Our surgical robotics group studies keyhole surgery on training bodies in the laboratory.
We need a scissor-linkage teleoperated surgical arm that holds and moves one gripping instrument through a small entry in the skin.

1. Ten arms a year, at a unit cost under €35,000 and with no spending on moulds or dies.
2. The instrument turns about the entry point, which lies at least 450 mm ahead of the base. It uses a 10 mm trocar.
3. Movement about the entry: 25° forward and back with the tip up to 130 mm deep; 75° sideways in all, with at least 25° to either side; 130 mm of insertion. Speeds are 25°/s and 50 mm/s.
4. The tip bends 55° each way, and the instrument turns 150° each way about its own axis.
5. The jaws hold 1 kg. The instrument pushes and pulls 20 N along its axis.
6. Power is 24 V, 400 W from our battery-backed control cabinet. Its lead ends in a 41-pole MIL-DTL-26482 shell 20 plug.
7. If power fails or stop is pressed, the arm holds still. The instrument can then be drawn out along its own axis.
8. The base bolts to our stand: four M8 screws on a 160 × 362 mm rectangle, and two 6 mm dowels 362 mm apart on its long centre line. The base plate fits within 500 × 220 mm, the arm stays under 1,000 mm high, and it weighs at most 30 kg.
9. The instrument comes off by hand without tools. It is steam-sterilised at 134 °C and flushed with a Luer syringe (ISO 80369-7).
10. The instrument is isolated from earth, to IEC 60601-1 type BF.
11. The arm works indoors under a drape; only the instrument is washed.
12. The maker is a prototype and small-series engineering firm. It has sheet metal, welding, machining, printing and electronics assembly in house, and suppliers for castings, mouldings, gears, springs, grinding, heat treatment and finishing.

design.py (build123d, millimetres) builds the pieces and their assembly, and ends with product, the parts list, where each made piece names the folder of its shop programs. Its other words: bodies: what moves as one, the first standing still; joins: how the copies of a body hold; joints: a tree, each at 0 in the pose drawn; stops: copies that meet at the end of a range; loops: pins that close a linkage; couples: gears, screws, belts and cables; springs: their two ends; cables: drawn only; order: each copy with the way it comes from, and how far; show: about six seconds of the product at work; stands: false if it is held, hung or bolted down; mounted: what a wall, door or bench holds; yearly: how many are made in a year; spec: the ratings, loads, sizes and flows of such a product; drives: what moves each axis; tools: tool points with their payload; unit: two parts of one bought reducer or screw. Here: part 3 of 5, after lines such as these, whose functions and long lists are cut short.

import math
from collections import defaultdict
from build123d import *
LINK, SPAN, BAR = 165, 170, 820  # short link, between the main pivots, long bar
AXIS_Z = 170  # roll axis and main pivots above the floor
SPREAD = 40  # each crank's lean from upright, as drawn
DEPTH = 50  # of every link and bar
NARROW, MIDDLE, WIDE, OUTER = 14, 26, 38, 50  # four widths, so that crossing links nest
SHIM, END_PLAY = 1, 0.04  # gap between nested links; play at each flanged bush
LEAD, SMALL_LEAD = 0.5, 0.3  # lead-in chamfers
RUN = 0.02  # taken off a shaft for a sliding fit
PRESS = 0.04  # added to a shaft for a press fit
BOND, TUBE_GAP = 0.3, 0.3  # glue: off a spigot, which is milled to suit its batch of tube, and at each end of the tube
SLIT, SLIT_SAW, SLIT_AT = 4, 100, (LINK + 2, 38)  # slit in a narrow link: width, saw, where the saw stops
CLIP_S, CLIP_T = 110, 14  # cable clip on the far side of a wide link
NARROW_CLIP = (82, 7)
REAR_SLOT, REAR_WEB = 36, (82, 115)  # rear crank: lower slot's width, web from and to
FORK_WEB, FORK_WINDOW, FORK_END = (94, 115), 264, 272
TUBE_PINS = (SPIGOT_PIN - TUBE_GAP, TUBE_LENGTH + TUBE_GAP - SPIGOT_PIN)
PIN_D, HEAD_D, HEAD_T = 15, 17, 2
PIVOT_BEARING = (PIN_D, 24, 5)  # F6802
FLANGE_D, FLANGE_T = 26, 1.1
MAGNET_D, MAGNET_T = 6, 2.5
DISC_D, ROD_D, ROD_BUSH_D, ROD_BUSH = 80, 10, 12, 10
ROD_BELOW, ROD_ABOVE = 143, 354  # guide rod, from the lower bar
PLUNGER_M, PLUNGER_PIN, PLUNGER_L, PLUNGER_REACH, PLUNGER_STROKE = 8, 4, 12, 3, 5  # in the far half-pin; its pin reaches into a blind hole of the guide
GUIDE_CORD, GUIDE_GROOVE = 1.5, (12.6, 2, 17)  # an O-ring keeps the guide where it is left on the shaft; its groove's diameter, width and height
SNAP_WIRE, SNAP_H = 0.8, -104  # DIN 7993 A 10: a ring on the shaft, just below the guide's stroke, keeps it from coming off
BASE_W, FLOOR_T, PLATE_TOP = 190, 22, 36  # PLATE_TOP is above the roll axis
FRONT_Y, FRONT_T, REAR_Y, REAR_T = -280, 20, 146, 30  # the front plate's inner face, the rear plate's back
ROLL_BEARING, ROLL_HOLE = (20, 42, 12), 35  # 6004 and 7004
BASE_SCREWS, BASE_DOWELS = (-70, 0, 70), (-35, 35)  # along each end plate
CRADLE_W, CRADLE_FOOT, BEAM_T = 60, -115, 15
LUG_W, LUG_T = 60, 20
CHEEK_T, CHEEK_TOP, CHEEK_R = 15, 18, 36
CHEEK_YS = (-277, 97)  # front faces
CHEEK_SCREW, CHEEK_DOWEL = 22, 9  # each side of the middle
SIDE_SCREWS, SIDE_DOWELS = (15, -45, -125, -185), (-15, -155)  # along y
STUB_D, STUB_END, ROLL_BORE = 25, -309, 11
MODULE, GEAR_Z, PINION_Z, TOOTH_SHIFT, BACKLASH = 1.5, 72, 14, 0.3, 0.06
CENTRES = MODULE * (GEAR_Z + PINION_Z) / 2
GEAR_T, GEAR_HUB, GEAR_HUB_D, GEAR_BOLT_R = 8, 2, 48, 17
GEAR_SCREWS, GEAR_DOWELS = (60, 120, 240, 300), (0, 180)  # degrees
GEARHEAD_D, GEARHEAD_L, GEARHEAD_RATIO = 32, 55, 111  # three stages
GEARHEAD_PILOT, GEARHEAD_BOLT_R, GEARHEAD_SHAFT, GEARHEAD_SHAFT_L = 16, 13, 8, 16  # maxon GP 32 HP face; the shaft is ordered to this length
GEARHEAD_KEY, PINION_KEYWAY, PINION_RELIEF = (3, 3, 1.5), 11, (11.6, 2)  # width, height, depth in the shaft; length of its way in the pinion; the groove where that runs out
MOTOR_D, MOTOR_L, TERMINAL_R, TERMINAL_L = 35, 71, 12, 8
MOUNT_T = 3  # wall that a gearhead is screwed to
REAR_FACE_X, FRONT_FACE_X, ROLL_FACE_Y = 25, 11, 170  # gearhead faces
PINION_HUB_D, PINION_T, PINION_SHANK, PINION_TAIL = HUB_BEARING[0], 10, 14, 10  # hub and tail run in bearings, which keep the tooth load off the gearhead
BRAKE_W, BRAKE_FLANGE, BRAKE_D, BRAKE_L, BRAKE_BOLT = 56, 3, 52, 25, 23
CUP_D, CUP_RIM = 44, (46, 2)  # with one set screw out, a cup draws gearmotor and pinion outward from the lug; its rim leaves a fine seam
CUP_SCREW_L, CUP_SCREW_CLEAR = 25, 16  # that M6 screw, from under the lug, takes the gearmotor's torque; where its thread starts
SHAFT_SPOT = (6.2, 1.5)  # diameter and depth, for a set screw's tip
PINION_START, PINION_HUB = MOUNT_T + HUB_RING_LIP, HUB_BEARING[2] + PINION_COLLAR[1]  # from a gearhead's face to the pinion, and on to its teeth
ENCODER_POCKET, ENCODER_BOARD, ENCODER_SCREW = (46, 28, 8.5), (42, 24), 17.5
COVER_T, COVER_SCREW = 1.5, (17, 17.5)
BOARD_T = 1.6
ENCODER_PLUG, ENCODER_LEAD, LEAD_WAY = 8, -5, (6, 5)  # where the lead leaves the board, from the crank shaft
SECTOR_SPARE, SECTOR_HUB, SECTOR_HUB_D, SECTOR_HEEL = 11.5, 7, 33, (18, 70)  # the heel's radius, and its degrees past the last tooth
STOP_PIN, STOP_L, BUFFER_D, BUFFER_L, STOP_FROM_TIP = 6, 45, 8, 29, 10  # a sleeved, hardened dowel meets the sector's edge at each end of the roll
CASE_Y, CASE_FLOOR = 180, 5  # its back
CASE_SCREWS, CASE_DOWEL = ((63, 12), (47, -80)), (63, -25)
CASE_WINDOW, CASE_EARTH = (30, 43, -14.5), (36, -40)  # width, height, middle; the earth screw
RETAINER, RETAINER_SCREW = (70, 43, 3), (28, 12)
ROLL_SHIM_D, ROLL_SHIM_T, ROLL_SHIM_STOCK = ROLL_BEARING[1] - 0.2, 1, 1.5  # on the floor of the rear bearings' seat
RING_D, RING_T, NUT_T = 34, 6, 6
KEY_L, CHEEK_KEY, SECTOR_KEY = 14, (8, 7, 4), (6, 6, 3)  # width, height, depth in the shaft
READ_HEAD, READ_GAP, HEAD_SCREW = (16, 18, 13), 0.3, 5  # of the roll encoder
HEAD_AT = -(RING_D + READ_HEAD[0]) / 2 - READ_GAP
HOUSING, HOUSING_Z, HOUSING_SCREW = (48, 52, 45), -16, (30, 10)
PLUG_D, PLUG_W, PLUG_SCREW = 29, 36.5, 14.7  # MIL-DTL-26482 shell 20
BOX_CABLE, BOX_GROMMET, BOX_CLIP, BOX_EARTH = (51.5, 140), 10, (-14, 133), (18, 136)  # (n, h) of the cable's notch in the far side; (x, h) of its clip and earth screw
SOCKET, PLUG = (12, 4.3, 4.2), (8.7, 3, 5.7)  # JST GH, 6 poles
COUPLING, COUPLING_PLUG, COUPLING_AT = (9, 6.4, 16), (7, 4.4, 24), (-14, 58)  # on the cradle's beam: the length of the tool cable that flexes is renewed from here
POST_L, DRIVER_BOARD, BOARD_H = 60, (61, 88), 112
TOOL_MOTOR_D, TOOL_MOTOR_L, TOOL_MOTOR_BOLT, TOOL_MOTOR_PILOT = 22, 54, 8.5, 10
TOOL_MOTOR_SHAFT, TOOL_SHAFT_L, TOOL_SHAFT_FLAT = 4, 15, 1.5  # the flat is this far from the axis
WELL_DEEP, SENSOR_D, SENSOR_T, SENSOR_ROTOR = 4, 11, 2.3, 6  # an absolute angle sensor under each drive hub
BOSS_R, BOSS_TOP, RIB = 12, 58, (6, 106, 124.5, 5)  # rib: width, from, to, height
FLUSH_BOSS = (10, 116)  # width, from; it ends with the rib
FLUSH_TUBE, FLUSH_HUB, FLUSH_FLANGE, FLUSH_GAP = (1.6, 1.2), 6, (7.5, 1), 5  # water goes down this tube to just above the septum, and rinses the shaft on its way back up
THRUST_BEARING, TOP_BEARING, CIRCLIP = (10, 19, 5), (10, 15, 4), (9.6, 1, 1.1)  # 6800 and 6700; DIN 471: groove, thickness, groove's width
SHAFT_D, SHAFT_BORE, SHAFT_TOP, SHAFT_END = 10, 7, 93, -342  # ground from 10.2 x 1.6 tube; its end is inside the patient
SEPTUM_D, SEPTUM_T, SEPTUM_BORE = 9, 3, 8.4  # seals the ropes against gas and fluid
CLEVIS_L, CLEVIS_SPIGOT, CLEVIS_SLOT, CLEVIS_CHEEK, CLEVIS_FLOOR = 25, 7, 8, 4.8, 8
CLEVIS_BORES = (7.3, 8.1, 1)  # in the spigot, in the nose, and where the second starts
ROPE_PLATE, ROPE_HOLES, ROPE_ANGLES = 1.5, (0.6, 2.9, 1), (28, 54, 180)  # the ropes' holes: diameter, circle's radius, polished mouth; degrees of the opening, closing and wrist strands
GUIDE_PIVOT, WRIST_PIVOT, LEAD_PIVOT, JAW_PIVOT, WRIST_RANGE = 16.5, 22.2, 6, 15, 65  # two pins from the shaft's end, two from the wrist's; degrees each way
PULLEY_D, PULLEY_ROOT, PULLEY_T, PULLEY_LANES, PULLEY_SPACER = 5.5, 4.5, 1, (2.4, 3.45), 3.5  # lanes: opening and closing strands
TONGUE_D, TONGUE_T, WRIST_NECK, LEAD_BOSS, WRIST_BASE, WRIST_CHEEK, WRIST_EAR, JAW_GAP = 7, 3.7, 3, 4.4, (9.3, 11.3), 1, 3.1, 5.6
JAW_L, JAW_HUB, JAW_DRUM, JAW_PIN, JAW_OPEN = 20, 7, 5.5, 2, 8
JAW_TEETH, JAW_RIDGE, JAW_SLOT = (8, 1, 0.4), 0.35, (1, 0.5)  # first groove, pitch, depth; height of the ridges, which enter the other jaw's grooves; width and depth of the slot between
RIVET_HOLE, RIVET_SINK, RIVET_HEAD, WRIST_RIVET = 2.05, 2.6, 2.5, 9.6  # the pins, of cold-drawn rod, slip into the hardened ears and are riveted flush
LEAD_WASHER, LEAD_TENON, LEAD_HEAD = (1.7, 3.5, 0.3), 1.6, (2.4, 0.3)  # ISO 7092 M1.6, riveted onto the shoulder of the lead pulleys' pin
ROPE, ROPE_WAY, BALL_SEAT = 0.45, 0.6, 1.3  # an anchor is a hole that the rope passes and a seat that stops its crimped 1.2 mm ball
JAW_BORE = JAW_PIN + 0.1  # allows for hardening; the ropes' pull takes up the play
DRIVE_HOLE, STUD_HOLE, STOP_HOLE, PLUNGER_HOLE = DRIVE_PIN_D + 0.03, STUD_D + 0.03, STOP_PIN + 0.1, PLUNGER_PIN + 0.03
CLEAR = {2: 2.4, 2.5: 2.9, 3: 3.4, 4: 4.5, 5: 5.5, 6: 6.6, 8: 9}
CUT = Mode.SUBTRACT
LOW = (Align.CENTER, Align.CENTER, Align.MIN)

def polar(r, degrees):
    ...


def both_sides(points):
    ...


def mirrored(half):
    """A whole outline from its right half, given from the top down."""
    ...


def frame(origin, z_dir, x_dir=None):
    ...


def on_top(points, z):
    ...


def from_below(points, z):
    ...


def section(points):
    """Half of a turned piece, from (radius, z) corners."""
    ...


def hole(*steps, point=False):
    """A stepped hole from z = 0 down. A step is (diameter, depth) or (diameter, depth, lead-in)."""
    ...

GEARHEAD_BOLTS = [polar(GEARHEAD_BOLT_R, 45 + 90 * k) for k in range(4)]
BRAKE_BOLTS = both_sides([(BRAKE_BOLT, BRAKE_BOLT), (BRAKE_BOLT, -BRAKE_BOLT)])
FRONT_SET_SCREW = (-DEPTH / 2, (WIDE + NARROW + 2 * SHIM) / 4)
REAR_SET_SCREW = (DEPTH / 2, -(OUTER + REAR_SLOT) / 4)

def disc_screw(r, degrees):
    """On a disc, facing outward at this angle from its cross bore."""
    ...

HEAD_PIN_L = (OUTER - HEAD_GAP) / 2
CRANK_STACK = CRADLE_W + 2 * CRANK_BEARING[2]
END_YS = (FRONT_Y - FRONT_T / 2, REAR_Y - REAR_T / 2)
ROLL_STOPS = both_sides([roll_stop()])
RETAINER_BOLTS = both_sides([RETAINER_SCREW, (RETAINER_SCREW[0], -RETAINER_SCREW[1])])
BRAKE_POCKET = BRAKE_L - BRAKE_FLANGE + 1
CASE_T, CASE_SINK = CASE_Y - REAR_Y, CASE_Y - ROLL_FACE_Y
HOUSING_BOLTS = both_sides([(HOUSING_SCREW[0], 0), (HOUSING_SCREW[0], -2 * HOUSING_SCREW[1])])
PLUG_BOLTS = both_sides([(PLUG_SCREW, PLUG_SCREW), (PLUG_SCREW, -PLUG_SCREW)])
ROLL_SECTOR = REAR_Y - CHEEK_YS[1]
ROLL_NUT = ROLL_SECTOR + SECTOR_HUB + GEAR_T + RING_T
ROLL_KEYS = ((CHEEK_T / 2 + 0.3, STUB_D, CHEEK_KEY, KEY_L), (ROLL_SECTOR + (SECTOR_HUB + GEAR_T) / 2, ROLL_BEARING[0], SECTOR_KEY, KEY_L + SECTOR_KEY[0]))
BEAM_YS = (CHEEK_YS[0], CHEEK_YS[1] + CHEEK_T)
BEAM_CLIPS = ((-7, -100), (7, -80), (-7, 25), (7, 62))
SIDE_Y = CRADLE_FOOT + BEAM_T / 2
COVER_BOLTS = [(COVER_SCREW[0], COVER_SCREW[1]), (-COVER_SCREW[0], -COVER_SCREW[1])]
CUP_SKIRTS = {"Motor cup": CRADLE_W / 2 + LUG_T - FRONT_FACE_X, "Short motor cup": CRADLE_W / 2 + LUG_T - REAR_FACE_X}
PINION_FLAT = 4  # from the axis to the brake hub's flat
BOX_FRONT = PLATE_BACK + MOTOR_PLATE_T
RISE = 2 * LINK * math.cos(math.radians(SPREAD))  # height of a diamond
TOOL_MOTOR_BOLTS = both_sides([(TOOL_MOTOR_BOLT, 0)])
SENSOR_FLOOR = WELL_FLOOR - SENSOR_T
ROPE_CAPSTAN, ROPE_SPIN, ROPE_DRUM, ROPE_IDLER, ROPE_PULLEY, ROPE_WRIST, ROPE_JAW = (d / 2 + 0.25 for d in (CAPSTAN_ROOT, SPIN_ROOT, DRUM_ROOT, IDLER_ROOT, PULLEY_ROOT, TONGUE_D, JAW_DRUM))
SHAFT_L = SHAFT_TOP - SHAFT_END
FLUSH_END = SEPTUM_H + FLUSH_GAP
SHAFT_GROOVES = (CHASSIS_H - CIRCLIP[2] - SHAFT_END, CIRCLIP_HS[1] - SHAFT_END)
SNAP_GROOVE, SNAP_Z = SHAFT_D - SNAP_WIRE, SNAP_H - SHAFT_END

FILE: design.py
def shaft_tube(d):
    """A circlip on each side of the lower bearing hands it the ropes' pull; the end is bored for the septum and the clevis."""
    r, b, s, deep = d / 2, SHAFT_BORE / 2, SEPTUM_BORE / 2, CLEVIS_SPIGOT + SEPTUM_T
    seats = [(SNAP_GROOVE / 2, SNAP_Z - SNAP_WIRE / 2, SNAP_WIRE), *((CIRCLIP[0] / 2, z, CIRCLIP[2]) for z in SHAFT_GROOVES)]
    grooves = [corner for g, z, width in seats for corner in ((r, z), (g, z), (g, z + width), (r, z + width))]
    with BuildPart() as tube:
        revolve(section([(s + SMALL_LEAD, 0), (r, 0), *grooves, (r, SHAFT_L - LEAD), (r - LEAD, SHAFT_L), (b, SHAFT_L), (b, deep), (s, deep), (s, SMALL_LEAD)]), Axis.Z)
    return tube.part


def make_instrument_shaft():
    return shaft_tube(SHAFT_D - RUN / 2)


CLEVIS_D = SHAFT_D - 0.1
ROPE_HOLE_PLACES = [polar(ROPE_HOLES[1], half - angle) for half in (0, 180) for angle in ROPE_ANGLES]
ROPE_AIMS = [(way * x, way * y, z) for way in (1, -1) for x, y, z in (*((ROPE_PULLEY, -lane, GUIDE_PIVOT) for lane in PULLEY_LANES), (-ROPE_WRIST, 0, WRIST_PIVOT))]
ROPE_LINES = [(Vector(*place, -CLEVIS_SPIGOT), (Vector(aim) - Vector(*place, -CLEVIS_SPIGOT)).normalized()) for place, aim in zip(ROPE_HOLE_PLACES, ROPE_AIMS)]


def rivet_hole(length, width):
    """Through a fork of this width, countersunk at both ends for a rivet of this length."""
    r, mouth = RIVET_HOLE / 2, (RIVET_SINK + width - length) / 2
    half = [(0, width / 2), (mouth, width / 2), (r, width / 2 - mouth + r)]
    with BuildPart() as bore:
        revolve(section(half + [(x, -z) for x, z in reversed(half)]), Axis.Z)
    return bore.part


def make_clevis():
    """Its spigot, under z = 0, is bonded in the shaft and shuts the septum in; the pins for the guide pulleys and the wrist lie along Y.
    Each rope's hole points at its pulley, so that the strand touches only the hole's mouth, where it bends by 3 degrees"""
    s, r, floor = (SEPTUM_BORE - 0.05) / 2, CLEVIS_D / 2, ROPE_PLATE - CLEVIS_SPIGOT
    (narrow, wide, start), (d, _, mouth) = CLEVIS_BORES, ROPE_HOLES
    with BuildPart() as clevis:
        revolve(section([(0, -CLEVIS_SPIGOT), (s - SMALL_LEAD, -CLEVIS_SPIGOT), (s, SMALL_LEAD - CLEVIS_SPIGOT), (s, 0), (r, 0), (r, CLEVIS_L - 1), (r - 0.2, CLEVIS_L),
                         (wide / 2, CLEVIS_L), (wide / 2, start), (narrow / 2, start), (narrow / 2, floor), (0, floor)]), Axis.Z)
        with BuildSketch(Plane.XY.offset(CLEVIS_FLOOR)):
            Circle(SHAFT_D / 2)
            Rectangle(CLEVIS_CHEEK, SHAFT_D + 1, mode=CUT)
            Rectangle(CLEVIS_CHEEK, CLEVIS_SLOT)
        extrude(amount=CLEVIS_L, mode=CUT)
        with Locations([frame((0, 0, z), (0, 1, 0)) for z in (GUIDE_PIVOT, WRIST_PIVOT)]):
            add(rivet_hole(WRIST_RIVET, SHAFT_D), mode=CUT)
        with Locations([frame(at - way * 0.1, -way) for at, way in ROPE_LINES]):
            add(hole((d, ROPE_PLATE + 0.3, (mouth - d) / 2 + 0.1)), mode=CUT)
    return clevis.part


WRIST_W, WRIST_ANCHOR = JAW_GAP + 2 * WRIST_CHEEK, ROPE_WRIST - 0.2


def make_wrist_link():
    """It swings about Y, pulled by a rope over its round tongue, whose ball sits in the neck. The lead pulleys lie beside its boss; the jaws' pin lies along X"""
    flank = polar(WRIST_EAR, -18)
    with BuildPart() as link:
        with BuildSketch(Plane.XZ):
            Circle(TONGUE_D / 2)
            Rectangle(WRIST_NECK, WRIST_BASE[0], align=(Align.CENTER, Align.MIN))
            with Locations((0, WRIST_BASE[0])):
                Rectangle(WRIST_W, JAW_PIVOT, align=(Align.CENTER, Align.MIN))
            with Locations((0, WRIST_BASE[1])):
                Rectangle(JAW_GAP, JAW_PIVOT, align=(Align.CENTER, Align.MIN), mode=CUT)
            with Locations((0, LEAD_PIVOT)):
                Circle(LEAD_BOSS / 2)
                Circle(RIVET_HOLE / 2, mode=CUT)
            Circle(JAW_BORE / 2, mode=CUT)
        extrude(amount=WRIST_EAR, both=True)
        with BuildSketch(Plane.YZ):
            with Locations((0, JAW_PIVOT)):
                Circle(WRIST_EAR)
            Polygon(*mirrored([(flank[0], JAW_PIVOT + flank[1]), (TONGUE_T / 2, WRIST_BASE[1] - 0.6), (TONGUE_T / 2, -TONGUE_D)]), align=None)
            with Locations((0, WRIST_ANCHOR)):
                Circle(ROPE_WAY / 2, mode=CUT)
        extrude(amount=WRIST_W, both=True, mode=Mode.INTERSECT)
        with Locations(frame((0, 0, JAW_PIVOT), (1, 0, 0))):
            add(rivet_hole(WRIST_W, WRIST_W), mode=CUT)
        with Locations(frame((0, TONGUE_T / 2, WRIST_ANCHOR), (0, 1, 0))):
            add(hole((BALL_SEAT, (TONGUE_T + BALL_SEAT) / 2)), mode=CUT)
    return link.part


def sunk_rivet(length, blank=False):
    """The head at the top is turned on it; the blank's tail holds the metal for the other."""
    r, h, end, land = JAW_PIN / 2, RIVET_HEAD / 2, length / 2, (RIVET_SINK - RIVET_HEAD) / 2
    head = [(0, end), (h, end), (h, end - land), (r, end - land - h + r)]
    tail = -end - land * (h * h / r / r - 1) - (h - r) * ((h * h + h * r + r * r) / (3 * r * r) - 1)
    with BuildPart() as rivet:
        revolve(section(head + ([(r, tail), (0, tail)] if blank else [(x, -z) for x, z in reversed(head)])), Axis.Z)
    return rivet.part


def make_jaw_rivet():
    return sunk_rivet(WRIST_W)


def make_wrist_rivet():
    return sunk_rivet(WRIST_RIVET)


LEAD_GRIP = 2 * PULLEY_LANES[0] + PULLEY_T + 0.1


def make_lead_rivet(blank=False):
    """Its shoulder takes the riveting, and leaves the pulleys free."""
    r, t, end, (_, d, washer), (head, high) = JAW_PIN / 2, LEAD_TENON / 2, LEAD_GRIP / 2, LEAD_WASHER, LEAD_HEAD
    neck = -end - washer
    tail = neck - high * (head / LEAD_TENON) ** 2
    foot = [(t, tail), (0, tail)] if blank else [(t, neck), (head / 2, neck), (head / 2, neck - high), (0, neck - high)]
    with BuildPart() as rivet:
        revolve(section([(0, end + 0.5), (d / 2, end + 0.5), (d / 2, end), (r, end), (r, -end), (t, -end), *foot]), Axis.Z)
    return rivet.part


JAW_T, JAW_HUB_T = JAW_GAP / 2 - 0.05, 1.5
JAW_ROOT, JAW_BACK, JAW_TIP = 4.6, 3, 1.5
JAW_LUG, JAW_ANCHOR, JAW_LANE = (4.35, 2.4), ROPE_JAW - 0.2, 2.1  # the rope's anchor: reach and width of its lug, and where its hole lies
JAW_GROOVES = list(range(JAW_TEETH[0], JAW_L, JAW_TEETH[1]))


def make_jaw():
    """Hub and rope drum lie above z = 0, beside the other jaw's; the finger grips with its toothed face y = 0.
    Half of that face is grooved and half ridged, so that two alike mesh; the cutter runs out in the slot between"""
    (first, _, deep), (wide, sink) = JAW_TEETH, JAW_SLOT
    with BuildPart() as jaw:
        with BuildSketch():
            Polygon((JAW_ROOT, 0), (JAW_L, 0), (JAW_L, JAW_TIP), (JAW_ROOT, JAW_BACK), align=None)
        extrude(amount=JAW_T, both=True)
        with BuildSketch(Plane.XZ), Locations(((first + JAW_L) / 2, 0)):
            SlotCenterToCenter(JAW_L - first + wide, wide)
        extrude(amount=-sink, mode=CUT)
        for size, start, end, mode in ((deep, -JAW_T, 0, CUT), (JAW_RIDGE, wide / 2, JAW_T, Mode.ADD)):
            with BuildSketch(Plane.XY.offset(start)), Locations([(x, 0) for x in JAW_GROOVES]):
                Polygon((-size, 0), (0, -size), (size, 0), (0, size), align=None)
            extrude(amount=end - start, mode=mode)
        with BuildSketch(Plane.XY.offset(0.05)):
            Circle(JAW_HUB / 2)
            Rectangle(JAW_ROOT, JAW_BACK, align=(Align.MIN, Align.MIN))
        extrude(amount=JAW_HUB_T)
        with BuildSketch(Plane.XY.offset(0.05)):
            Circle(JAW_DRUM / 2)
            Rectangle(*JAW_LUG, align=(Align.MIN, Align.CENTER))
            Rectangle(JAW_ROOT, JAW_LUG[1] / 2, align=(Align.MIN, Align.MIN))
        extrude(amount=JAW_T - 0.05)
        with Locations((0, 0, JAW_T)):
            Hole(JAW_BORE / 2, 2 * JAW_T)
        with Locations((JAW_ANCHOR, 0, JAW_T)):
            add(hole((BALL_SEAT, JAW_T - JAW_LANE + BALL_SEAT / 2)), mode=CUT)
        with Locations((JAW_ANCHOR, 0, JAW_LANE)):
            Cylinder(ROPE_WAY / 2, JAW_HUB, rotation=(90, 0, 0), mode=CUT)
    return jaw.part


# ---------------------------------------------------------------- bought pieces
def make_cap_screw(m, length):
    d, key = {2: (3.8, 1.5), 2.5: (4.5, 2), 3: (5.5, 2.5), 4: (7, 3), 6: (10, 5), 8: (13, 6)}[m]
    return screw_with([(d / 2, 0), (d / 2, 0.9 * m), (d / 2 - m / 10, m)], m, length, key)


def make_button_screw(m, length):
    d, high, key = {2.5: (4.7, 1.4, 1.5), 3: (5.7, 1.65, 2), 4: (7.6, 2.2, 2.5)}[m]
    return screw_with([(d / 2, 0), (d / 2, 0.15 * high), (0.4 * d, 0.6 * high), (0.27 * d, high)], m, length, key)

def make_sunk_screw(m, length):
    return screw_with([(m / 2, -0.62 * m), (1.12 * m, 0)], m, length, {3: 2, 4: 2.5}[m])


def make_set_screw(m, length):
    return screw_with([(m / 2, 0)], m, length, m / 2)


def make_tapping_screw():
    return screw_with([(2.75, 0), (2.75, 1.4), (1.8, 2.4)], 2.9, 9.5, 2)


def screw_with(head, m, length, key):
    top = head[-1][1]
    neck = [(m / 2, 0)] if head[0][0] > m / 2 else []
    with BuildPart() as screw:
        revolve(section([(0, -length), (0.38 * m, -length), (m / 2, -length + 0.12 * m), *neck, *head, (0, top)]), Axis.Z)
        with BuildSketch(Plane.XY.offset(top)):
            RegularPolygon(key / 2, 6, major_radius=False)
        extrude(amount=-0.4 * m, mode=CUT)
    return screw.part


def make_dowel(d, length):
    with BuildPart() as pin:
        Cylinder(d / 2, length, align=LOW)
        chamfer(pin.edges().filter_by(GeomType.CIRCLE), d / 10)
    return pin.part


def race(sizes):
    bore, d, _ = sizes
    return bore + 0.32 * (d - bore)


def make_inner_ring(sizes):
    with BuildPart() as inner:
        Cylinder(race(sizes) / 2, sizes[2], align=LOW)
        Cylinder(sizes[0] / 2, sizes[2], align=LOW, mode=CUT)
    return inner.part


def make_outer_ring(sizes, flanged=False):
    """With its balls and seals, which stand back from the faces; the flange is at the top."""
    _, d, w = sizes
    a, b, c = race(sizes) / 2 + 0.05, (race(sizes) + d) / 4, d / 2
    rim = [(c, w - FLANGE_T), (FLANGE_D / 2, w - FLANGE_T), (FLANGE_D / 2, w)] if flanged else [(c, w)]
    with BuildPart() as outer:
        revolve(section([(a, 0.3), (b, 0.3), (b, 0), (c, 0), *rim, (b, w), (b, w - 0.3), (a, w - 0.3)]), Axis.Z)
    return outer.part


def make_gearhead():
    """Its face is at z = 0; the motor lies below."""
    r, s = GEARHEAD_D / 2, GEARHEAD_SHAFT / 2 + 0.03
    with BuildPart() as case:
        revolve(section([(s, 2), (GEARHEAD_PILOT / 2 - 0.01, 2), (GEARHEAD_PILOT / 2 - 0.01, 0), (r, 0), (r, -GEARHEAD_L), (5, -GEARHEAD_L), (5, 3 - GEARHEAD_L),
                         (r - 2.5, 3 - GEARHEAD_L), (r - 2.5, -10), (s, -10)]), Axis.Z)
        with Locations(GEARHEAD_BOLTS):
            add(hole((3, 6)), mode=CUT)
    return case.part


CARRIER_END = 8 - GEARHEAD_L


def make_gearhead_shaft():
    """Planet carriers and the keyed output shaft."""
    s, (width, height, deep) = (GEARHEAD_SHAFT - 0.01) / 2, GEARHEAD_KEY
    with BuildPart() as shaft:
        revolve(section([(0, CARRIER_END), (13, CARRIER_END), (13, -10.1), (s, -10.1), (s, GEARHEAD_SHAFT_L - LEAD), (s - LEAD, GEARHEAD_SHAFT_L), (0, GEARHEAD_SHAFT_L)]), Axis.Z)
        with BuildSketch(Plane((0, 0, PINION_START + PINION_KEYWAY / 2), x_dir=(0, 0, 1), z_dir=(1, 0, 0))):
            SlotOverall(PINION_KEYWAY - 1, width - 0.02)
        extrude(amount=s + height - deep)
    return shaft.part


MOTOR_END = -GEARHEAD_L - MOTOR_L


def make_motor():
    r, top = MOTOR_D / 2, -GEARHEAD_L
    with BuildPart() as can:
        revolve(section([(2.03, top), (r - 1, top), (r, top - 1), (r, MOTOR_END + 1), (r - 1, MOTOR_END), (6, MOTOR_END), (6, MOTOR_END + 1), (2.03, MOTOR_END + 1),
                         (2.03, MOTOR_END + 14), (r - 3, MOTOR_END + 14), (r - 3, top - 6), (2.03, top - 6)]), Axis.Z)
    return can.part


def make_motor_rotor():
    """Winding, sun pinion and the shaft that stands out at the back."""
    top, r = -GEARHEAD_L - 6.1, MOTOR_D / 2 - 3.5
    with BuildPart() as rotor:
        revolve(section([(0, CARRIER_END - 0.5), (4, CARRIER_END - 0.5), (4, 1 - GEARHEAD_L), (2, 1 - GEARHEAD_L), (2, top), (r, top), (r, MOTOR_END + 14.1), (2, MOTOR_END + 14.1), (2, MOTOR_END - 11), (0, MOTOR_END - 11)]), Axis.Z)
    return rotor.part


def make_motor_terminal():
    with BuildPart() as tab:
        Box(0.8, 2.8, TERMINAL_L, align=LOW)
    return tab.part


def make_brake():
    """Its flange's outer face is at z = 0."""
    with BuildPart() as brake:
        with BuildSketch():
            RectangleRounded(BRAKE_W, BRAKE_W, 5)
            with Locations(BRAKE_BOLTS):
                Circle(CLEAR[4] / 2, mode=CUT)
        extrude(amount=BRAKE_FLANGE)
        Cylinder(BRAKE_D / 2, BRAKE_L, align=LOW)
        add(Pos(0, 0, BRAKE_L) * hole((14, 3), (30.1, BRAKE_L - 3), (14, BRAKE_L)), mode=CUT)
    return brake.part


def make_brake_hub():
    with BuildPart() as hub:
        with BuildSketch(Plane.XY.offset(3.1)):
            Circle(PINION_TAIL / 2)
            with Locations((PINION_FLAT + 0.02 + PINION_TAIL / 2, 0)):
                Rectangle(PINION_TAIL, PINION_TAIL, mode=CUT)
        bore = extrude(amount=BRAKE_L - 6.2, mode=Mode.PRIVATE)
        with Locations((0, 0, 3.1)):
            Cylinder(15, BRAKE_L - 6.2, align=LOW)
        add(bore, mode=CUT)
    return hub.part


def sleeve(bore, d, length):
    with BuildPart() as part:
        Cylinder(d / 2, length, align=LOW)
        Cylinder(bore / 2, length, align=LOW, mode=CUT)
    return part.part


def make_locknut():
    with BuildPart() as nut:
        add(sleeve(ROLL_BEARING[0], 32, NUT_T))
        with PolarLocations(16, 4):
            Box(4, 4, NUT_T, align=LOW, mode=CUT)
    return nut.part


def make_read_head():
    with BuildPart() as head:
        Box(*READ_HEAD, align=LOW)
        with Locations(from_below([(0, HEAD_SCREW), (0, -HEAD_SCREW)], 0)):
            add(hole((3, 7)), mode=CUT)
    return head.part


def make_cheek_key():
    with BuildPart() as key:
        with BuildSketch():
            SlotOverall(KEY_L, CHEEK_KEY[0])
        extrude(amount=CHEEK_KEY[1])
    return key.part


def make_key():
    with BuildPart() as key:
        Box(KEY_L, *SECTOR_KEY[:2], align=LOW)
    return key.part


def make_connector():
    with BuildPart() as plug:
        with BuildSketch():
            RectangleRounded(PLUG_W, PLUG_W, 4)
            with Locations(PLUG_BOLTS):
                Circle(1.6, mode=CUT)
        extrude(amount=2)
        revolve(section([(0, -10), (PLUG_D / 2, -10), (PLUG_D / 2, 0), (15.9, 0), (15.9, 15), (14, 15), (14, 5), (0, 5)]), Axis.Z)
        with Locations((0, 13.5, 5)):
            Box(3, 2, 10, align=LOW)
    return plug.part


def make_guide_rod():
    with BuildPart() as rod:
        Cylinder((ROD_D - 0.01) / 2, ROD_BELOW + ROD_ABOVE, align=LOW)
        chamfer(rod.edges().filter_by(GeomType.CIRCLE), LEAD)
    return rod.part


def make_magnet():
    with BuildPart() as magnet:
        Cylinder(MAGNET_D / 2, MAGNET_T, align=LOW)
    return magnet.part


def make_tool_motor():
    b, p, r = TOOL_MOTOR_SHAFT / 2 + 0.03, TOOL_MOTOR_PILOT / 2 - 0.01, TOOL_MOTOR_D / 2
    with BuildPart() as case:
        revolve(section([(b, 1.5), (p, 1.5), (p, 0), (r, 0), (r, -TOOL_MOTOR_L), (0, -TOOL_MOTOR_L), (0, -10.1), (4.1, -10.1), (4.1, -6), (b, -6)]), Axis.Z)
        with Locations(TOOL_MOTOR_BOLTS):
            add(hole((2, 5)), mode=CUT)
    return case.part


def make_tool_motor_shaft():
    r = (TOOL_MOTOR_SHAFT - 0.01) / 2
    with BuildPart() as shaft:
        revolve(section([(0, -10), (4, -10), (4, -6.1), (r, -6.1), (r, TOOL_SHAFT_L), (0, TOOL_SHAFT_L)]), Axis.Z)
        with Locations((TOOL_SHAFT_FLAT, 0, SENSOR_FLOOR)):
            Box(r, 2 * r, TOOL_SHAFT_L, align=(Align.MIN, Align.CENTER, Align.MIN), mode=CUT)
    return shaft.part


def make_sensor_rotor():
    """Its D-shaped bore follows the motor shaft's flat."""
    with BuildPart() as rotor:
        with BuildSketch(mode=Mode.PRIVATE) as bore:
            Circle(TOOL_MOTOR_SHAFT / 2)
            with Locations((TOOL_SHAFT_FLAT + 0.01, 0)):
                Rectangle(SENSOR_ROTOR, SENSOR_ROTOR, align=(Align.MIN, Align.CENTER), mode=CUT)
        with BuildSketch():
            Circle(SENSOR_ROTOR / 2)
            add(bore.sketch, mode=CUT)
        extrude(amount=SENSOR_T)
    return rotor.part


def make_plunger():
    """Threaded body under z = 0, and its hexagon."""
    with BuildPart() as body:
        with BuildSketch():
            RegularPolygon(5, 6, major_radius=False)
        extrude(amount=3)
        with BuildSketch():
            Circle(PLUNGER_M / 2)
        extrude(amount=-PLUNGER_L)
        Cylinder(PLUNGER_HOLE / 2, 3 * PLUNGER_L, mode=CUT)
    return body.part


def make_plunger_pin():
    """With its knob; the spring is inside the body."""
    r, tip = (PLUNGER_PIN - RUN / 2) / 2, -HEAD_PIN_L - PLUNGER_REACH
    with BuildPart() as pin:
        revolve(section([(0, tip), (r - LEAD, tip), (r, tip + LEAD), (r, 3), (4, 3), (4, 8), (7, 10), (7, 13), (6, 14), (0, 14)]), Axis.Z)
    return pin.part


def make_circlip():
    groove, thickness, _ = CIRCLIP
    with BuildPart() as clip:
        with BuildSketch():
            with Locations((-0.3, 0)):
                Circle(groove / 2 + 1.4)
            with Locations((groove / 2 + 1.2, 0)):
                RectangleRounded(3.6, 6, 1)
            Circle(groove / 2, mode=CUT)
            Rectangle(groove, 1, align=(Align.MIN, Align.CENTER), mode=CUT)
        extrude(amount=thickness)
    return clip.part


def make_o_ring():
    with BuildPart() as seal:
        Torus((SHAFT_D + GUIDE_CORD) / 2, GUIDE_CORD / 2)
    return seal.part


def make_snap_ring():
    with BuildPart() as wire:
        Torus((SNAP_GROOVE + SNAP_WIRE) / 2, SNAP_WIRE / 2, major_angle=345)
    return wire.part


def make_flush_tube():
    """Its hub, under z = 0, takes a syringe's Luer cone (ISO 80369-7: 4.3 at the mouth, 6 % taper)."""
    (d, bore), (rim, t), hub, end = FLUSH_TUBE, FLUSH_FLANGE, RIB[2] - FLUSH_BOSS[1], RIB[2] - FLUSH_END
    with BuildPart() as tube:
        revolve(section([(2.15, t), (rim / 2, t), (rim / 2, 0), (FLUSH_HUB / 2, 0), (FLUSH_HUB / 2, SMALL_LEAD - hub), (FLUSH_HUB / 2 - SMALL_LEAD, -hub), (d / 2, -hub), (d / 2, -end),
                         (bore / 2, -end), (bore / 2, t - 8), (1.91, t - 8)]), Axis.Z)
    return tube.part


def make_septum():
    with BuildPart() as septum:
        with BuildSketch():
            Circle(SEPTUM_D / 2)
            with Locations(ROPE_HOLE_PLACES):
                Circle(ROPE / 2, mode=CUT)
        extrude(amount=SEPTUM_T)
    return septum.part


LUG_REACH, LUG_BARREL, EARTH_LUG_T = 12, 3, 0.8


def make_earth_lug():
    """A crimped ring; its barrel lies along X."""
    with BuildPart() as lug:
        with BuildSketch():
            Circle(3)
            Rectangle(LUG_REACH, LUG_BARREL, align=(Align.MIN, Align.CENTER))
            Circle(1.6, mode=CUT)
        extrude(amount=EARTH_LUG_T)
        with BuildSketch(Plane.YZ.offset(LUG_REACH)), Locations((0, LUG_BARREL / 2 + EARTH_LUG_T / 2)):
            Circle(LUG_BARREL / 2)
        extrude(amount=-LUG_REACH / 2)
    return lug.part


def make_post():
    with BuildPart() as post:
        with BuildSketch():
            RegularPolygon(2.75, 6, major_radius=False)
        extrude(amount=POST_L)
        with BuildSketch():
            Circle(1.5)
        extrude(amount=-4.5)
        add(Pos(0, 0, POST_L) * hole((3, 10)), mode=CUT)
    return post.part


def make_socket(size=SOCKET, plug=PLUG):
    with BuildPart() as socket:
        Box(*size, align=LOW)
        with Locations((0, 0, 1)):
            Box(*plug, align=LOW, mode=CUT)
    return socket.part


def make_plug(size=PLUG):
    with BuildPart() as plug:
        Box(size[0] + PRESS, *size[1:], align=LOW)
    return plug.part


CLIP_REACH, CLIP_HIGH, TOOL_CABLE = 7, 3.2, 3.5


def make_clip():
    """A P-clip: its screw is at the origin, its eye lies along X on the -Y side."""
    with BuildPart() as clip:
        with BuildSketch(Plane.YZ):
            with Locations((-CLIP_REACH, CLIP_HIGH)):
                Circle(CLIP_HIGH)
            with Locations(((4 - CLIP_REACH) / 2, 0.75)):
                Rectangle(4 + CLIP_REACH, 1.5)
            with Locations((-CLIP_REACH, CLIP_HIGH)):
                Circle(TOOL_CABLE / 2, mode=CUT)
        extrude(amount=4, both=True)
        Cylinder(1.6, 4, mode=CUT)
    return clip.part


def make_grommet(d, wall):
    """The wall, with a hole of this size, lies under z = 0."""
    r, b = d / 2, d / 2 - 1.5
    with BuildPart() as grommet:
        revolve(section([(b, 1.2), (r + 1.5, 1.2), (r + 1.5, 0), (r, 0), (r, -wall), (r + 1, -wall), (r + 1, -wall - 1.2), (b, -wall - 1.2)]), Axis.Z)
    return grommet.part


# ---------------------------------------------------------------- places, bodies and order of assembly
PLACES, BODIES, JOINS = defaultdict(list), defaultdict(list, base=[]), []
X, Y, Z = Vector(1, 0, 0), Vector(0, 1, 0), Vector(0, 0, 1)
FLIP = Rot(180, 0, 0)


def copy(piece, body, place, on=None, join="press"):
    """Places one more copy of a piece on a body, joined to another copy if one is named."""
    PLACES[piece].append(place)
    name = f"{piece}-{len(PLACES[piece])}"
    BODIES[body].append(name)
    if on:
        JOINS.append([name, on, join])
    return name


def copies(piece, shape):
    return [place * shape for place in PLACES[piece]]


def put(names, way=None, travel=30):
    step = {"put": [names] if isinstance(names, str) else list(names)}
    return step if way is None else step | {"from": [round(v, 4) for v in way], "travel": travel}


def group(name, steps, way, travel):
    return [{"group": name, "steps": steps}, put("@" + name, way, travel)]


def z_of(place):
    return Plane(place).z_dir


def screws(piece, body, places, travel=30):
    return put([copy(piece, body, at) for at in places], z_of(places[0]), travel)


def dowels(piece, body, places, into, travel=30):
    return put([copy(piece, body, at, into) for at in places], z_of(places[0]), travel)


def bearing(kind, place, holder, body, shaft_body, way, join="press"):
    """Both rings; the outer one is joined to its holder."""
    return put([copy(kind + " outer ring", body, place, holder, join), copy(kind + " inner ring", shaft_body, place)], way, 26)


def lean(degrees):
    """A direction in the linkage's plane, from upright toward the patient."""
    return Vector(0, *polar(1, 90 + degrees))


def link_at(point, degrees):
    return frame(point, X, lean(degrees))


def beside(point, x, side=1):
    """On a pivot's axis, facing outward on that side."""
    return frame(point + X * side * x, X * side, Z)


FORWARD, BACKWARD = lean(SPREAD), lean(-SPREAD)
REAR_MAIN = Vector(0, 0, AXIS_Z)
LOW_ELBOW, LOW_REAR_ELBOW = REAR_MAIN + FORWARD * LINK, REAR_MAIN + BACKWARD * LINK
CROSSING, SUMMIT = REAR_MAIN + Z * RISE, REAR_MAIN + Z * 2 * RISE
HIGH_ELBOW, HIGH_REAR_ELBOW = LOW_ELBOW + Z * RISE, LOW_REAR_ELBOW + Z * RISE
FRONT_MAIN, LOW_FRONT_ELBOW, LOW_BAR_PIN, HIGH_FRONT_ELBOW, HIGH_BAR_PIN = (p - Y * SPAN for p in (REAR_MAIN, LOW_ELBOW, CROSSING, HIGH_ELBOW, SUMMIT))
LOWER_HEAD, UPPER_HEAD = CROSSING - Y * BAR, SUMMIT - Y * BAR
BEARING_W = PIVOT_BEARING[2]


def spacer(width, point, x, body, on, way):
    """Tacked to its neighbour with retaining compound, on a mandrel, so that it comes in with its link and is in line for the pin."""
    return put(copy(f"Spacer {width}", body, beside(point, x), on, "glue"), way, 60)


def spacers(point, inner, outer, body, on):
    """A pair on the faces of one piece, which is as wide as the inner width."""
    return [spacer((outer - inner) // 2, point, side * (inner + outer) / 4, body, on, X * side) for side in (1, -1)]


def pivot_bearings(link, body, point, width, pin_body, between=0, inside=0, outside=(0, 0), escape=None):
    """Two flanged bearings from the outside, with a spacer between them or one inside each, which comes in through the fork, and those outside them."""
    steps = []
    for side, outer in zip((1, -1), outside):
        steps.append(bearing("Pivot", beside(point, width / 2 - BEARING_W, side), link, body, pin_body, X * side))
        ring_name = steps[-1]["put"][1]
        if between and side > 0:
            steps.append(spacer(between, point, 0, pin_body, ring_name, -X))
        if inside:
            x = side * (width / 2 - BEARING_W - inside / 2)
            steps.append({"put": spacer(inside, point, x, pin_body, ring_name, None)["put"], "path": [list(X * -x), list(escape * 60)]})
        if outer:
            steps.append(spacer(outer, point, side * (width + outer) / 2, pin_body, ring_name, X * side))
    return steps


SHIMS, FORKED = (SHIM, SHIM), (WIDE - NARROW) // 2 - BEARING_W  # outside a link's bearings, and inside those of a wide fork


def pinned(point, body, piece="Pivot pin", width=OUTER):
    seat_x = width / 2 - HEAD_T
    return [put(copy(piece, body, beside(point, seat_x)), X, 80), put(copy("Pin screw", body, beside(point, seat_x, -1)), -X, 30)]


def bar_pin(point, body, fork):
    return put(copy("Bar pin", body, beside(point, OUTER / 2, -1), fork), -X, 80)


def clipped(place, body):
    return [put(copy("Cable clip", body, place), z_of(place)), screws("Button screw M3x6", body, [place * Pos(0, 0, 1.5)])]


def plug_in(piece, socket, body, place):
    return put(copy(piece, body, place * Pos(0, 0, 1), socket), z_of(place), 18 if piece == "Coupling plug" else 6)


def plugged(piece, board, body, places, way, plug="Board plug"):
    """Sockets soldered to a board, and the plugs in them."""
    sockets = [copy(piece, body, at, board, "solder") for at in places]
    return [put(sockets, way, 10), *(plug_in(plug, socket, body, at) for at, socket in zip(places, sockets))]


def gearmotor(axis, place, body):
    """The whole bought unit; its output turns with the pinion."""
    names = [copy("Gearhead", body, place), copy("Motor", body, place), copy("Motor rotor", axis + " rotor", place), copy("Gearhead shaft", axis + " pinion", place * PINION_TURN[axis])]
    names += [copy("Motor terminal", body, place * Pos(0, side * TERMINAL_R, MOTOR_END - TERMINAL_L)) for side in (1, -1)]
    return [put(names, -z_of(place), 40), screws("Countersunk screw M3x8", body, [place * Pos(x, y, MOUNT_T) for x, y in GEARHEAD_BOLTS], 20)]


def pinion_on(axis, holder, body):
    place = MOTORS[axis]
    housing = copy("Bearing ring", body, place * Pos(0, 0, MOUNT_T), holder)
    return [put(housing, z_of(place)), bearing("Hub", place * Pos(0, 0, PINION_START), housing, body, axis + " pinion", z_of(place), "glue"),
            put(copy(axis.capitalize() + " pinion", axis + " pinion", place * PINION_TURN[axis] * Pos(0, 0, PINION_START)), z_of(place), 40)]


def brake_at(axis, place, body, hub_turn, way, head):
    socket_at = place * frame((0, BRAKE_W / 2, BRAKE_FLANGE / 2), Y, X)
    unit = [copy("Brake", body, place), copy("Brake hub", axis + " pinion", place * hub_turn), copy("Brake socket", body, socket_at)]
    return [put(unit, way, 50), screws("Button screw M4x10", body, [place * Pos(x, y, 0) * head for x, y in BRAKE_BOLTS], 40), plug_in("Brake plug", unit[-1], body, socket_at)]


# Each gearmotor's X points at its gear, which has a tooth there as drawn; the pinion shows it a gap.
PINION_TURN = dict.fromkeys(("front", "rear", "roll"), Rot(0, 0, 180 / PINION_Z))
MOTORS = {"front": frame(FRONT_MAIN + Vector(FRONT_FACE_X, 0, -CENTRES), -X, Z), "rear": frame(REAR_MAIN + Vector(REAR_FACE_X, 0, -CENTRES), -X, Z),
          "roll": frame((0, ROLL_FACE_Y, AXIS_Z - CENTRES), -Y, Z)}


def cradle_steps():
    beam_at = Pos(0, 0, AXIS_Z + CRADLE_FOOT)
    beam = copy("Cradle beam", "cradle", beam_at)
    middles = [y + CHEEK_T / 2 for y in CHEEK_YS]
    steps = [put(beam), dowels("Dowel 6x20", "cradle", [beam_at * at for at in on_top(both_sides([(CHEEK_DOWEL, y) for y in middles]), BEAM_T - 10)], beam)]
    front = copy("Cradle cheek", "cradle", frame((0, CHEEK_YS[0], AXIS_Z), Y, -X))
    stub = copy("Front stub", "cradle", frame((0, CHEEK_YS[0] + CHEEK_T, AXIS_Z), -Y), front)
    float_at = frame((0, FRONT_Y, AXIS_Z), -Y)
    floating = [copy("Front roll outer ring", "base", float_at), copy("Front roll inner ring", "cradle", float_at, stub)]
    steps += group("front cheek", [put(front), put(stub, -Y, 40), cheek_set_screw(middles[0], 1), put(floating, -Y, 40)], Z, 30)
    rear = copy("Cradle cheek", "cradle", frame((0, BEAM_YS[1], AXIS_Z), -Y, X))
    shaft = copy("Roll shaft", "cradle", frame((0, CHEEK_YS[1], AXIS_Z), Y, -Z), rear)
    liner = copy("Cable bush", "cradle", frame((0, CHEEK_YS[1], AXIS_Z), Y), shaft, "glue")
    steps += group("rear cheek", [put(shaft), put(roll_key("Cheek key", 0), -Z, 20), put(rear, -Y, 30), cheek_set_screw(middles[1], -1, SHAFT_SPOT[1]), put(liner, -Y, 90)], Z, 30)
    steps.append(screws("Cap screw M6x20", "cradle", [beam_at * at for at in from_below(both_sides([(CHEEK_SCREW, y) for y in middles]), 6.5)]))
    for side in (1, -1):
        steps.append(dowels("Dowel 6x20", "cradle", [frame((side * (CRADLE_W / 2 - 10), y, AXIS_Z + SIDE_Y), X * side) for y in SIDE_DOWELS], beam))
    far_at, near_at = frame(REAR_MAIN - X * (CRADLE_W / 2 + LUG_T), X, Y), frame(REAR_MAIN + X * CRADLE_W / 2, X, Y)
    far, near = copy("Brake plate", "cradle", far_at), copy("Motor plate", "cradle", near_at)
    far_steps, near_steps = [put(far)], [put(near)]
    for axis, point in (("front", FRONT_MAIN), ("rear", REAR_MAIN)):
        far_steps.append(bearing("Crank", beside(point, CRADLE_W / 2, -1), far, "cradle", axis + " crank", X))
        far_steps.append(bearing("Pinion", beside(point - Z * CENTRES, CRADLE_W / 2, -1), far, "cradle", axis + " pinion", X))
        near_steps.append(bearing("Crank", beside(point, CRADLE_W / 2), near, "cradle", axis + " crank", -X))
    steps += group("far side", far_steps, -X, 30) + group("near side", near_steps, X, 30)
    steps.append(screws("Cap screw M6x85", "cradle", [far_at * at for at in from_below([(x, SIDE_Y) for x in SIDE_SCREWS], 8)], 100))
    for axis, point, piece in (("front", FRONT_MAIN, "Motor cup"), ("rear", REAR_MAIN, "Short motor cup")):
        cup = copy(piece, "cradle", MOTORS[axis])
        steps += group(axis + " drive", [put(cup), *gearmotor(axis, MOTORS[axis], "cradle"), *pinion_on(axis, cup, "cradle")], X, 140)
        steps.append(screws("Set screw M6x25", "cradle", [MOTORS[axis] * frame((SHAFT_SPOT[1] - CUP_D / 2 - CUP_SCREW_L, 0, LUG_T / 2 - CUP_SKIRTS[piece]), -X)], 40))
        steps += brake_at(axis, beside(point - Z * CENTRES, CRADLE_W / 2 + LUG_T, -1), "cradle", PINION_TURN[axis], -X, Pos(0, 0, BRAKE_FLANGE))
    for x, y in BEAM_CLIPS:
        steps += clipped(beam_at * Pos(x, y, BEAM_T) * Rot(0, 0, math.copysign(90, x)), "cradle")
    coupling_at = beam_at * frame((*COUPLING_AT, BEAM_T + COUPLING[1] / 2), -Y, X)
    coupling = copy("Coupling", "cradle", coupling_at, beam, "glue")
    return steps + group("coupling", [put(coupling), plug_in("Coupling plug", coupling, "cradle", coupling_at)], Z, 30)


def roll_key(piece, k):
    z, d, (_, _, deep), _ = ROLL_KEYS[k]
    return copy(piece, "cradle", frame((0, CHEEK_YS[1] + z, AXIS_Z - d / 2 + deep), -Z, Y))


def cheek_set_screw(y, side, spot=0):
    return screws("Set screw M6x10", "cradle", [beside(REAR_MAIN + Y * y, (STUB_D + PRESS) / 2 - spot + 10, side)])


REAR_AT, CASE_AT = frame((0, REAR_Y, AXIS_Z), -Y, X), frame((0, CASE_Y, AXIS_Z), -Y, X)
HOUSING_AT = frame((0, CASE_Y, AXIS_Z + HOUSING_Z), Y, -X)
HEAD_SOCKET_AT = CASE_AT * frame((HEAD_AT, -READ_HEAD[1] / 2, CASE_FLOOR + 9), -Y, X)
TOOL_AT = frame(LOWER_HEAD, -Y, X)
EARTH_LUGS = {"base": CASE_AT * Pos(*CASE_EARTH, CASE_FLOOR) * Rot(0, 0, 135), "tool": TOOL_AT * Pos(*BOX_EARTH, -BOX_FRONT) * Rot(0, 180, 0)}


def earthed(place, body):
    """The anodising is masked under the lug."""
    return [put(copy("Earth lug", body, place), z_of(place)), screws("Button screw M3x5", body, [place * Pos(0, 0, EARTH_LUG_T)])]


def base_steps():
    floor = copy("Base floor", "base", Pos())
    steps = [put(floor), dowels("Dowel 6x20", "base", on_top([(x, y) for x in BASE_DOWELS for y in END_YS], FLOOR_T - 10), floor)]
    rear = copy("Rear plate", "base", REAR_AT)
    plate_steps = [put(rear), put(copy("Roll shim", "base", REAR_AT * Pos(0, 0, 2 * ROLL_BEARING[2] + ROLL_SHIM_T / 2)), Y),
                   *(bearing("Rear roll", REAR_AT * Pos(0, 0, k * ROLL_BEARING[2]), rear, "base", "cradle", Y) for k in (1, 0)),
                   put(copy("Bearing retainer", "base", REAR_AT * Pos(0, 0, -RETAINER[2])), Y),
                   screws("Button screw M4x10", "base", [REAR_AT * at for at in from_below(RETAINER_BOLTS, -RETAINER[2])]),
                   bearing("Roll pinion", REAR_AT * Pos(0, -CENTRES, BRAKE_POCKET), rear, "base", "roll pinion", Y),
                   *brake_at("roll", frame((0, REAR_Y + BRAKE_FLANGE, AXIS_Z - CENTRES), -Y, Z), "base", PINION_TURN["roll"], Y, FLIP),
                   dowels("Dowel 4x16", "base", [REAR_AT * at for at in from_below(both_sides([CASE_DOWEL]), 8)], rear),
                   dowels("Dowel 6x45", "base", [REAR_AT * at for at in from_below(ROLL_STOPS, STOP_L - CASE_T)], rear),
                   put([copy("Buffer", "base", REAR_AT * at) for at in from_below(ROLL_STOPS, 0)], Y, 45)]
    cradle = [*cradle_steps(), put(copy("Front plate", "base", frame((0, FRONT_Y, AXIS_Z), -Y, X)), -Y, 50), *group("rear plate", plate_steps, Y, 80)]
    steps += group("cradle", cradle, Z, 40)
    steps.append(screws("Cap screw M8x30", "base", from_below([(x, y) for x in BASE_SCREWS for y in END_YS], 8.5), 45))
    on_shaft = lambda z: frame((0, CHEEK_YS[1] + z, AXIS_Z), Y, -Z)
    steps += [{"put": [roll_key("Key", 1)], "path": [[0, 0, -3], [0, 40, 0]]}, put(copy("Roll sector", "cradle", on_shaft(ROLL_SECTOR + SECTOR_HUB)), Y, 40),
              put(copy("Encoder ring", "cradle", on_shaft(ROLL_NUT - RING_T)), Y), put(copy("Locknut", "cradle", on_shaft(ROLL_NUT)), Y)]
    case = [put(copy("Gear case", "base", CASE_AT)), *gearmotor("roll", MOTORS["roll"], "base"), *pinion_on("roll", "Gear case-1", "base"),
            put([copy("Read head", "base", CASE_AT * Pos(HEAD_AT, 0, CASE_FLOOR)), copy("Head socket", "base", HEAD_SOCKET_AT)], -Y, 50), plug_in("Board plug", "Head socket-1", "base", HEAD_SOCKET_AT),
            screws("Countersunk screw M3x10", "base", [CASE_AT * at for at in from_below([(HEAD_AT, HEAD_SCREW), (HEAD_AT, -HEAD_SCREW)], 0)]),
            *earthed(EARTH_LUGS["base"], "base")]
    steps += group("gear case", case, Y, 70)
    steps.append(screws("Cap screw M4x16", "base", [CASE_AT * at for at in from_below(both_sides(CASE_SCREWS), CASE_T - 8)], 50))
    steps += [put(copy("Connector housing", "base", HOUSING_AT), Y, 130), screws("Cap screw M3x8", "base", [HOUSING_AT * at for at in on_top(HOUSING_BOLTS, 4)], 50),
              put(copy("Connector", "base", HOUSING_AT * Pos(0, 0, HOUSING[2])), Y), screws("Tapping screw", "base", [HOUSING_AT * at for at in on_top(PLUG_BOLTS, HOUSING[2] + 2)])]
    return steps


def geared(crank, body, place, face, cheek, screw):
    """The gear inside the cheek whose outer face is at this z."""
    outward = place * Pos(0, 0, face) * (Pos() if face > 0 else FLIP)
    gear = copy("Crank gear", body, outward * Pos(0, 0, -cheek) * FLIP)
    return [put(gear, -Plane(place).x_dir, 100),
            dowels("Dowel 4x16", body, [outward * Pos(*polar(GEAR_BOLT_R, a), -cheek - 9) for a in GEAR_DOWELS], gear),
            screws(screw, body, [outward * Pos(*polar(GEAR_BOLT_R, a)) for a in GEAR_SCREWS])]


def crank_shaft(axis, point, place, set_screw):
    body, (y, z) = axis + " crank", set_screw
    far = beside(point, CRANK_STACK / 2, -1)
    screw = copy("Pin screw", body, far)
    board_at = frame(point - X * (CRADLE_W / 2 + LUG_T - ENCODER_POCKET[2]), -X, -Y)
    board = copy("Encoder board", "cradle", board_at)
    socket_at = frame((board_at * Pos(0, 0, BOARD_T + SOCKET[1] / 2)).position + Vector(0, ENCODER_PLUG - 1 - PLUG[2], ENCODER_LEAD), Y, Z)
    cover_at = frame(point - X * (CRADLE_W / 2 + LUG_T + COVER_T), X, Y)
    return [put(copy("Crank shaft", body, beside(point, CRANK_STACK / 2)), X, 110), put(screw, -X, 40),
            screws("Set screw M4x8", body, [place * frame((0, math.copysign(PIN_D / 2 + 8, y), z), (0, y, 0))]),
            put(copy("Magnet", body, far * Pos(0, 0, HEAD_T - MAGNET_T), screw, "glue"), -X),
            *group(axis + " encoder", [put(board), *plugged("Side socket", board, "cradle", [socket_at], -X)], -X, 30),
            screws("Button screw M2.5x6", "cradle", [board_at * Pos(side * ENCODER_SCREW, 0, BOARD_T) for side in (1, -1)]),
            put(copy("Encoder cover", "cradle", cover_at), -X), screws("Button screw M3x6", "cradle", [cover_at * at for at in from_below(COVER_BOLTS, 0)])]


def link_clip(place, width, at):
    return place * Pos(*at, -width / 2) * Rot(0, 180, 0)


LINKS = {"front crank": link_at(FRONT_MAIN, SPREAD), "lower front link": link_at(LOW_FRONT_ELBOW, -SPREAD), "fork link": link_at(LOW_BAR_PIN, SPREAD),
         "upper front link": link_at(HIGH_FRONT_ELBOW, -SPREAD)}
CLIPS = {body: link_clip(place, *((WIDE, (CLIP_S, CLIP_T)) if body in ("front crank", "fork link") else (NARROW, NARROW_CLIP))) for body, place in LINKS.items()}


def narrow_link(body, place, pin_bodies, outsides=((0, 0), (0, 0))):
    link = copy("Narrow link", body, place)
    steps = [put(link)]
    for s, pin_body, outside in zip((0, LINK), pin_bodies, outsides):
        steps += pivot_bearings(link, body, (place * Pos(s, 0)).position, NARROW, pin_body, between=SLIT, outside=outside)
    return steps + (clipped(CLIPS[body], body) if body in CLIPS else [])


def crank_steps():
    place = LINKS["front crank"]
    front = copy("Front crank", "front crank", place)
    cheek = (WIDE - NARROW) / 2 - SHIM
    parts = [put(front), *geared(front, "front crank", place, -WIDE / 2, cheek, "Countersunk screw M4x20"), spacer(6, FRONT_MAIN, 5, "front crank", front, -FORWARD),
             *spacers(FRONT_MAIN, WIDE, CRADLE_W, "front crank", front), *clipped(CLIPS["front crank"], "front crank"),
             *pivot_bearings(front, "front crank", LOW_FRONT_ELBOW, WIDE, "lower coupler", inside=FORKED, outside=SHIMS, escape=FORWARD)]
    steps = [*group("front crank", parts, Z, 120), *crank_shaft("front", FRONT_MAIN, place, FRONT_SET_SCREW)]
    place = link_at(REAR_MAIN, -SPREAD)
    rear = copy("Rear crank", "rear crank", place)
    parts = [put(rear), *geared(rear, "rear crank", place, OUTER / 2, (OUTER - REAR_SLOT) / 2, "Countersunk screw M4x16"), *spacers(REAR_MAIN, OUTER, CRADLE_W, "rear crank", rear)]
    middle = narrow_link("middle crank", link_at(REAR_MAIN, SPREAD), ("rear crank", "lower coupler"), ((SHIM, (REAR_SLOT - NARROW) // 2), (0, 0)))
    return steps + [*group("rear crank", parts, Z, 120), *group("middle crank", middle, FORWARD, 100), *crank_shaft("rear", REAR_MAIN, place, REAR_SET_SCREW)]


def bushed(holder, body, point, inside):
    """Two flanged bushes, pressed in from between the cheeks."""
    return [{"put": [copy("Trunnion bush", body, beside(point, inside / 2, side), holder)], "path": [list(X * -side * 6), [0, 0, 60]]} for side in (1, -1)]

def slide_bushes(disc, body, point, d):
    return [put(copy("Slide bush", body, frame(point + Z * side * (d / 2 - 1 - ROD_BUSH), Z * side), disc), Z * side) for side in (1, -1)]


def trunnion(point, body, screw=None):
    """With the disc's set screw at this angle, or else the kind that clamps its rod."""
    steps = [put(copy("Trunnion" if screw else "Clamp trunnion", body, link_at(point, 0)), X, 70)]
    return steps + ([screws("Set screw M4x8", body, [link_at(point, 0) * disc_screw((PIN_D - RUN) / 2 + 8, screw)], 50)] if screw else [])


def rod_set_screw(point, body, flat=0):
    return screws("Set screw M6x8", body, [beside(point, ROD_D / 2 - flat + 8, -1)])


TUBES = {"lower bar": link_at(CROSSING - Y * (FORK_END + TUBE_GAP), 90), "upper bar": link_at(SUMMIT - Y * (FORK_END + TUBE_GAP), 90)}


def bar_steps(body, point, piece, tip_piece, head):
    fork, tip = copy("Bar fork", body, link_at(point, 90)), copy(tip_piece, body, link_at(point - Y * BAR, -90))
    tube = copy(piece, body, TUBES[body], fork, "glue")
    JOINS.append([tip, tube, "glue"])
    pins = [copy("Dowel 5x12", body, TUBES[body] * frame((x, DEPTH / 2 - 12, 0), Y), end) for x, end in zip(TUBE_PINS, (fork, tip))]
    return [put(fork), put(tube, -Y, 50), put(tip, -Y, 50), put(pins, -Z), *bushed(fork, body, point, WIDE + 2 * SHIM), *bushed(tip, body, point - Y * BAR, head + 2 * SHIM)]


def lower_head_steps():
    head = copy("Lower head", "lower head", link_at(LOWER_HEAD, 0))
    far = beside(LOWER_HEAD, OUTER / 2, -1)
    return [put(head, -Y, 60), *(put(copy("Head pin", "lower head", beside(LOWER_HEAD, OUTER / 2, side), head), X * side) for side in (1, -1)),
            put([copy("Plunger", "lower head", far), copy("Plunger pin", "lower head", far)], -X)]


def lower_stage_steps():
    steps = [put(copy("Coupler", "lower coupler", link_at(LOW_FRONT_ELBOW, -90)), Z, 70)]
    outer, inner = copy("Outer scissor", "outer scissor", link_at(CROSSING, -SPREAD)), copy("Inner scissor", "inner scissor", link_at(CROSSING, SPREAD))
    disc = copy("Clamp disc", "guide rod", link_at(CROSSING, 0))
    inner_steps = [put(inner), *pivot_bearings(inner, "inner scissor", LOW_REAR_ELBOW, MIDDLE, "rear crank", between=16, outside=SHIMS),
                   *pivot_bearings(inner, "inner scissor", CROSSING, MIDDLE, "guide rod", outside=SHIMS),
                   *pivot_bearings(inner, "inner scissor", HIGH_ELBOW, MIDDLE, "upper coupler", outside=[(WIDE - MIDDLE) // 2 + SHIM] * 2),
                   *group("rod's disc", [put(disc), *spacers(CROSSING, NARROW, NARROW + 2 * SHIM, "guide rod", disc)], lean(SPREAD - 90), 80)]
    scissors = [put(outer), *pivot_bearings(outer, "outer scissor", LOW_ELBOW, WIDE, "lower coupler", inside=FORKED, outside=SHIMS, escape=-BACKWARD),
                *pivot_bearings(outer, "outer scissor", CROSSING, WIDE, "guide rod"), *group("inner scissor", inner_steps, FORWARD, 240)]
    steps += [*group("scissors", scissors, Z, 90), *pinned(LOW_ELBOW, "lower coupler"), *pinned(LOW_REAR_ELBOW, "rear crank")]
    steps += [*group("lower bar", bar_steps("lower bar", CROSSING, "Lower tube", "Lower bar tip", WIDE) + lower_head_steps(), -Y, 150), *trunnion(CROSSING, "guide rod")]
    steps += group("lower front link", narrow_link("lower front link", LINKS["lower front link"], ("lower coupler", "lower bar")), BACKWARD, 70)
    return steps + pinned(LOW_FRONT_ELBOW, "lower coupler")


def upper_stage_steps():
    link = copy("Fork link", "fork link", LINKS["fork link"])
    parts = [put(link)]
    for point, body, way in ((LOW_BAR_PIN, "lower bar", -FORWARD), (HIGH_FRONT_ELBOW, "upper coupler", FORWARD)):
        parts += pivot_bearings(link, "fork link", point, WIDE, body, inside=FORKED, outside=SHIMS, escape=way)
    steps = [*group("fork link", parts + clipped(CLIPS["fork link"], "fork link"), FORWARD, 100), bar_pin(LOW_BAR_PIN, "lower bar", "Bar fork-1")]
    steps.append(put(copy("Coupler", "upper coupler", link_at(HIGH_FRONT_ELBOW, -90)), Z, 70))
    parts = narrow_link("upper front link", LINKS["upper front link"], ("upper coupler", "upper bar"), ((0, 0), [(WIDE - NARROW) // 2 + SHIM] * 2))
    steps += [*group("upper front link", parts, BACKWARD, 70), *pinned(HIGH_FRONT_ELBOW, "upper coupler")]
    front = copy("Top front link", "top front link", link_at(SUMMIT, 180 - SPREAD))
    steps += group("top front link", [put(front), *pivot_bearings(front, "top front link", SUMMIT, MIDDLE, "slide disc", outside=SHIMS),
                                      *pivot_bearings(front, "top front link", HIGH_ELBOW, NARROW, "upper coupler", between=SLIT, outside=SHIMS)], BACKWARD, 70)
    steps += pinned(HIGH_ELBOW, "upper coupler")
    rear = copy("Top rear link", "top rear link", link_at(SUMMIT, 180 + SPREAD))
    steps += group("top rear link", [put(rear), *pivot_bearings(rear, "top rear link", SUMMIT, WIDE, "slide disc"),
                                     *pivot_bearings(rear, "top rear link", HIGH_REAR_ELBOW, NARROW, "outer scissor", between=SLIT, outside=SHIMS)], lean(SPREAD - 90), 90)
    steps += pinned(HIGH_REAR_ELBOW, "outer scissor", "Short pin", WIDE)
    disc = copy("Slide disc", "slide disc", link_at(SUMMIT, 0))
    return steps + group("slide disc", [put(disc), *slide_bushes(disc, "slide disc", SUMMIT, DISC_D), *spacers(SUMMIT, NARROW, NARROW + 2 * SHIM, "slide disc", disc)], Z, 90)


WRIST_H = SHAFT_END - WRIST_PIVOT
GUIDE_PULLEY_H, LEAD_PULLEY_H = SHAFT_END - GUIDE_PIVOT, WRIST_H - LEAD_PIVOT
WRIST_AXIS, JAW_AXIS = LOWER_HEAD + Z * WRIST_H, LOWER_HEAD + Z * (WRIST_H - JAW_PIVOT)
JAWS = {1: "first jaw", -1: "second jaw"}


def on_tool(x, h, n):
    return TOOL_AT * Pos(x, h, -n)
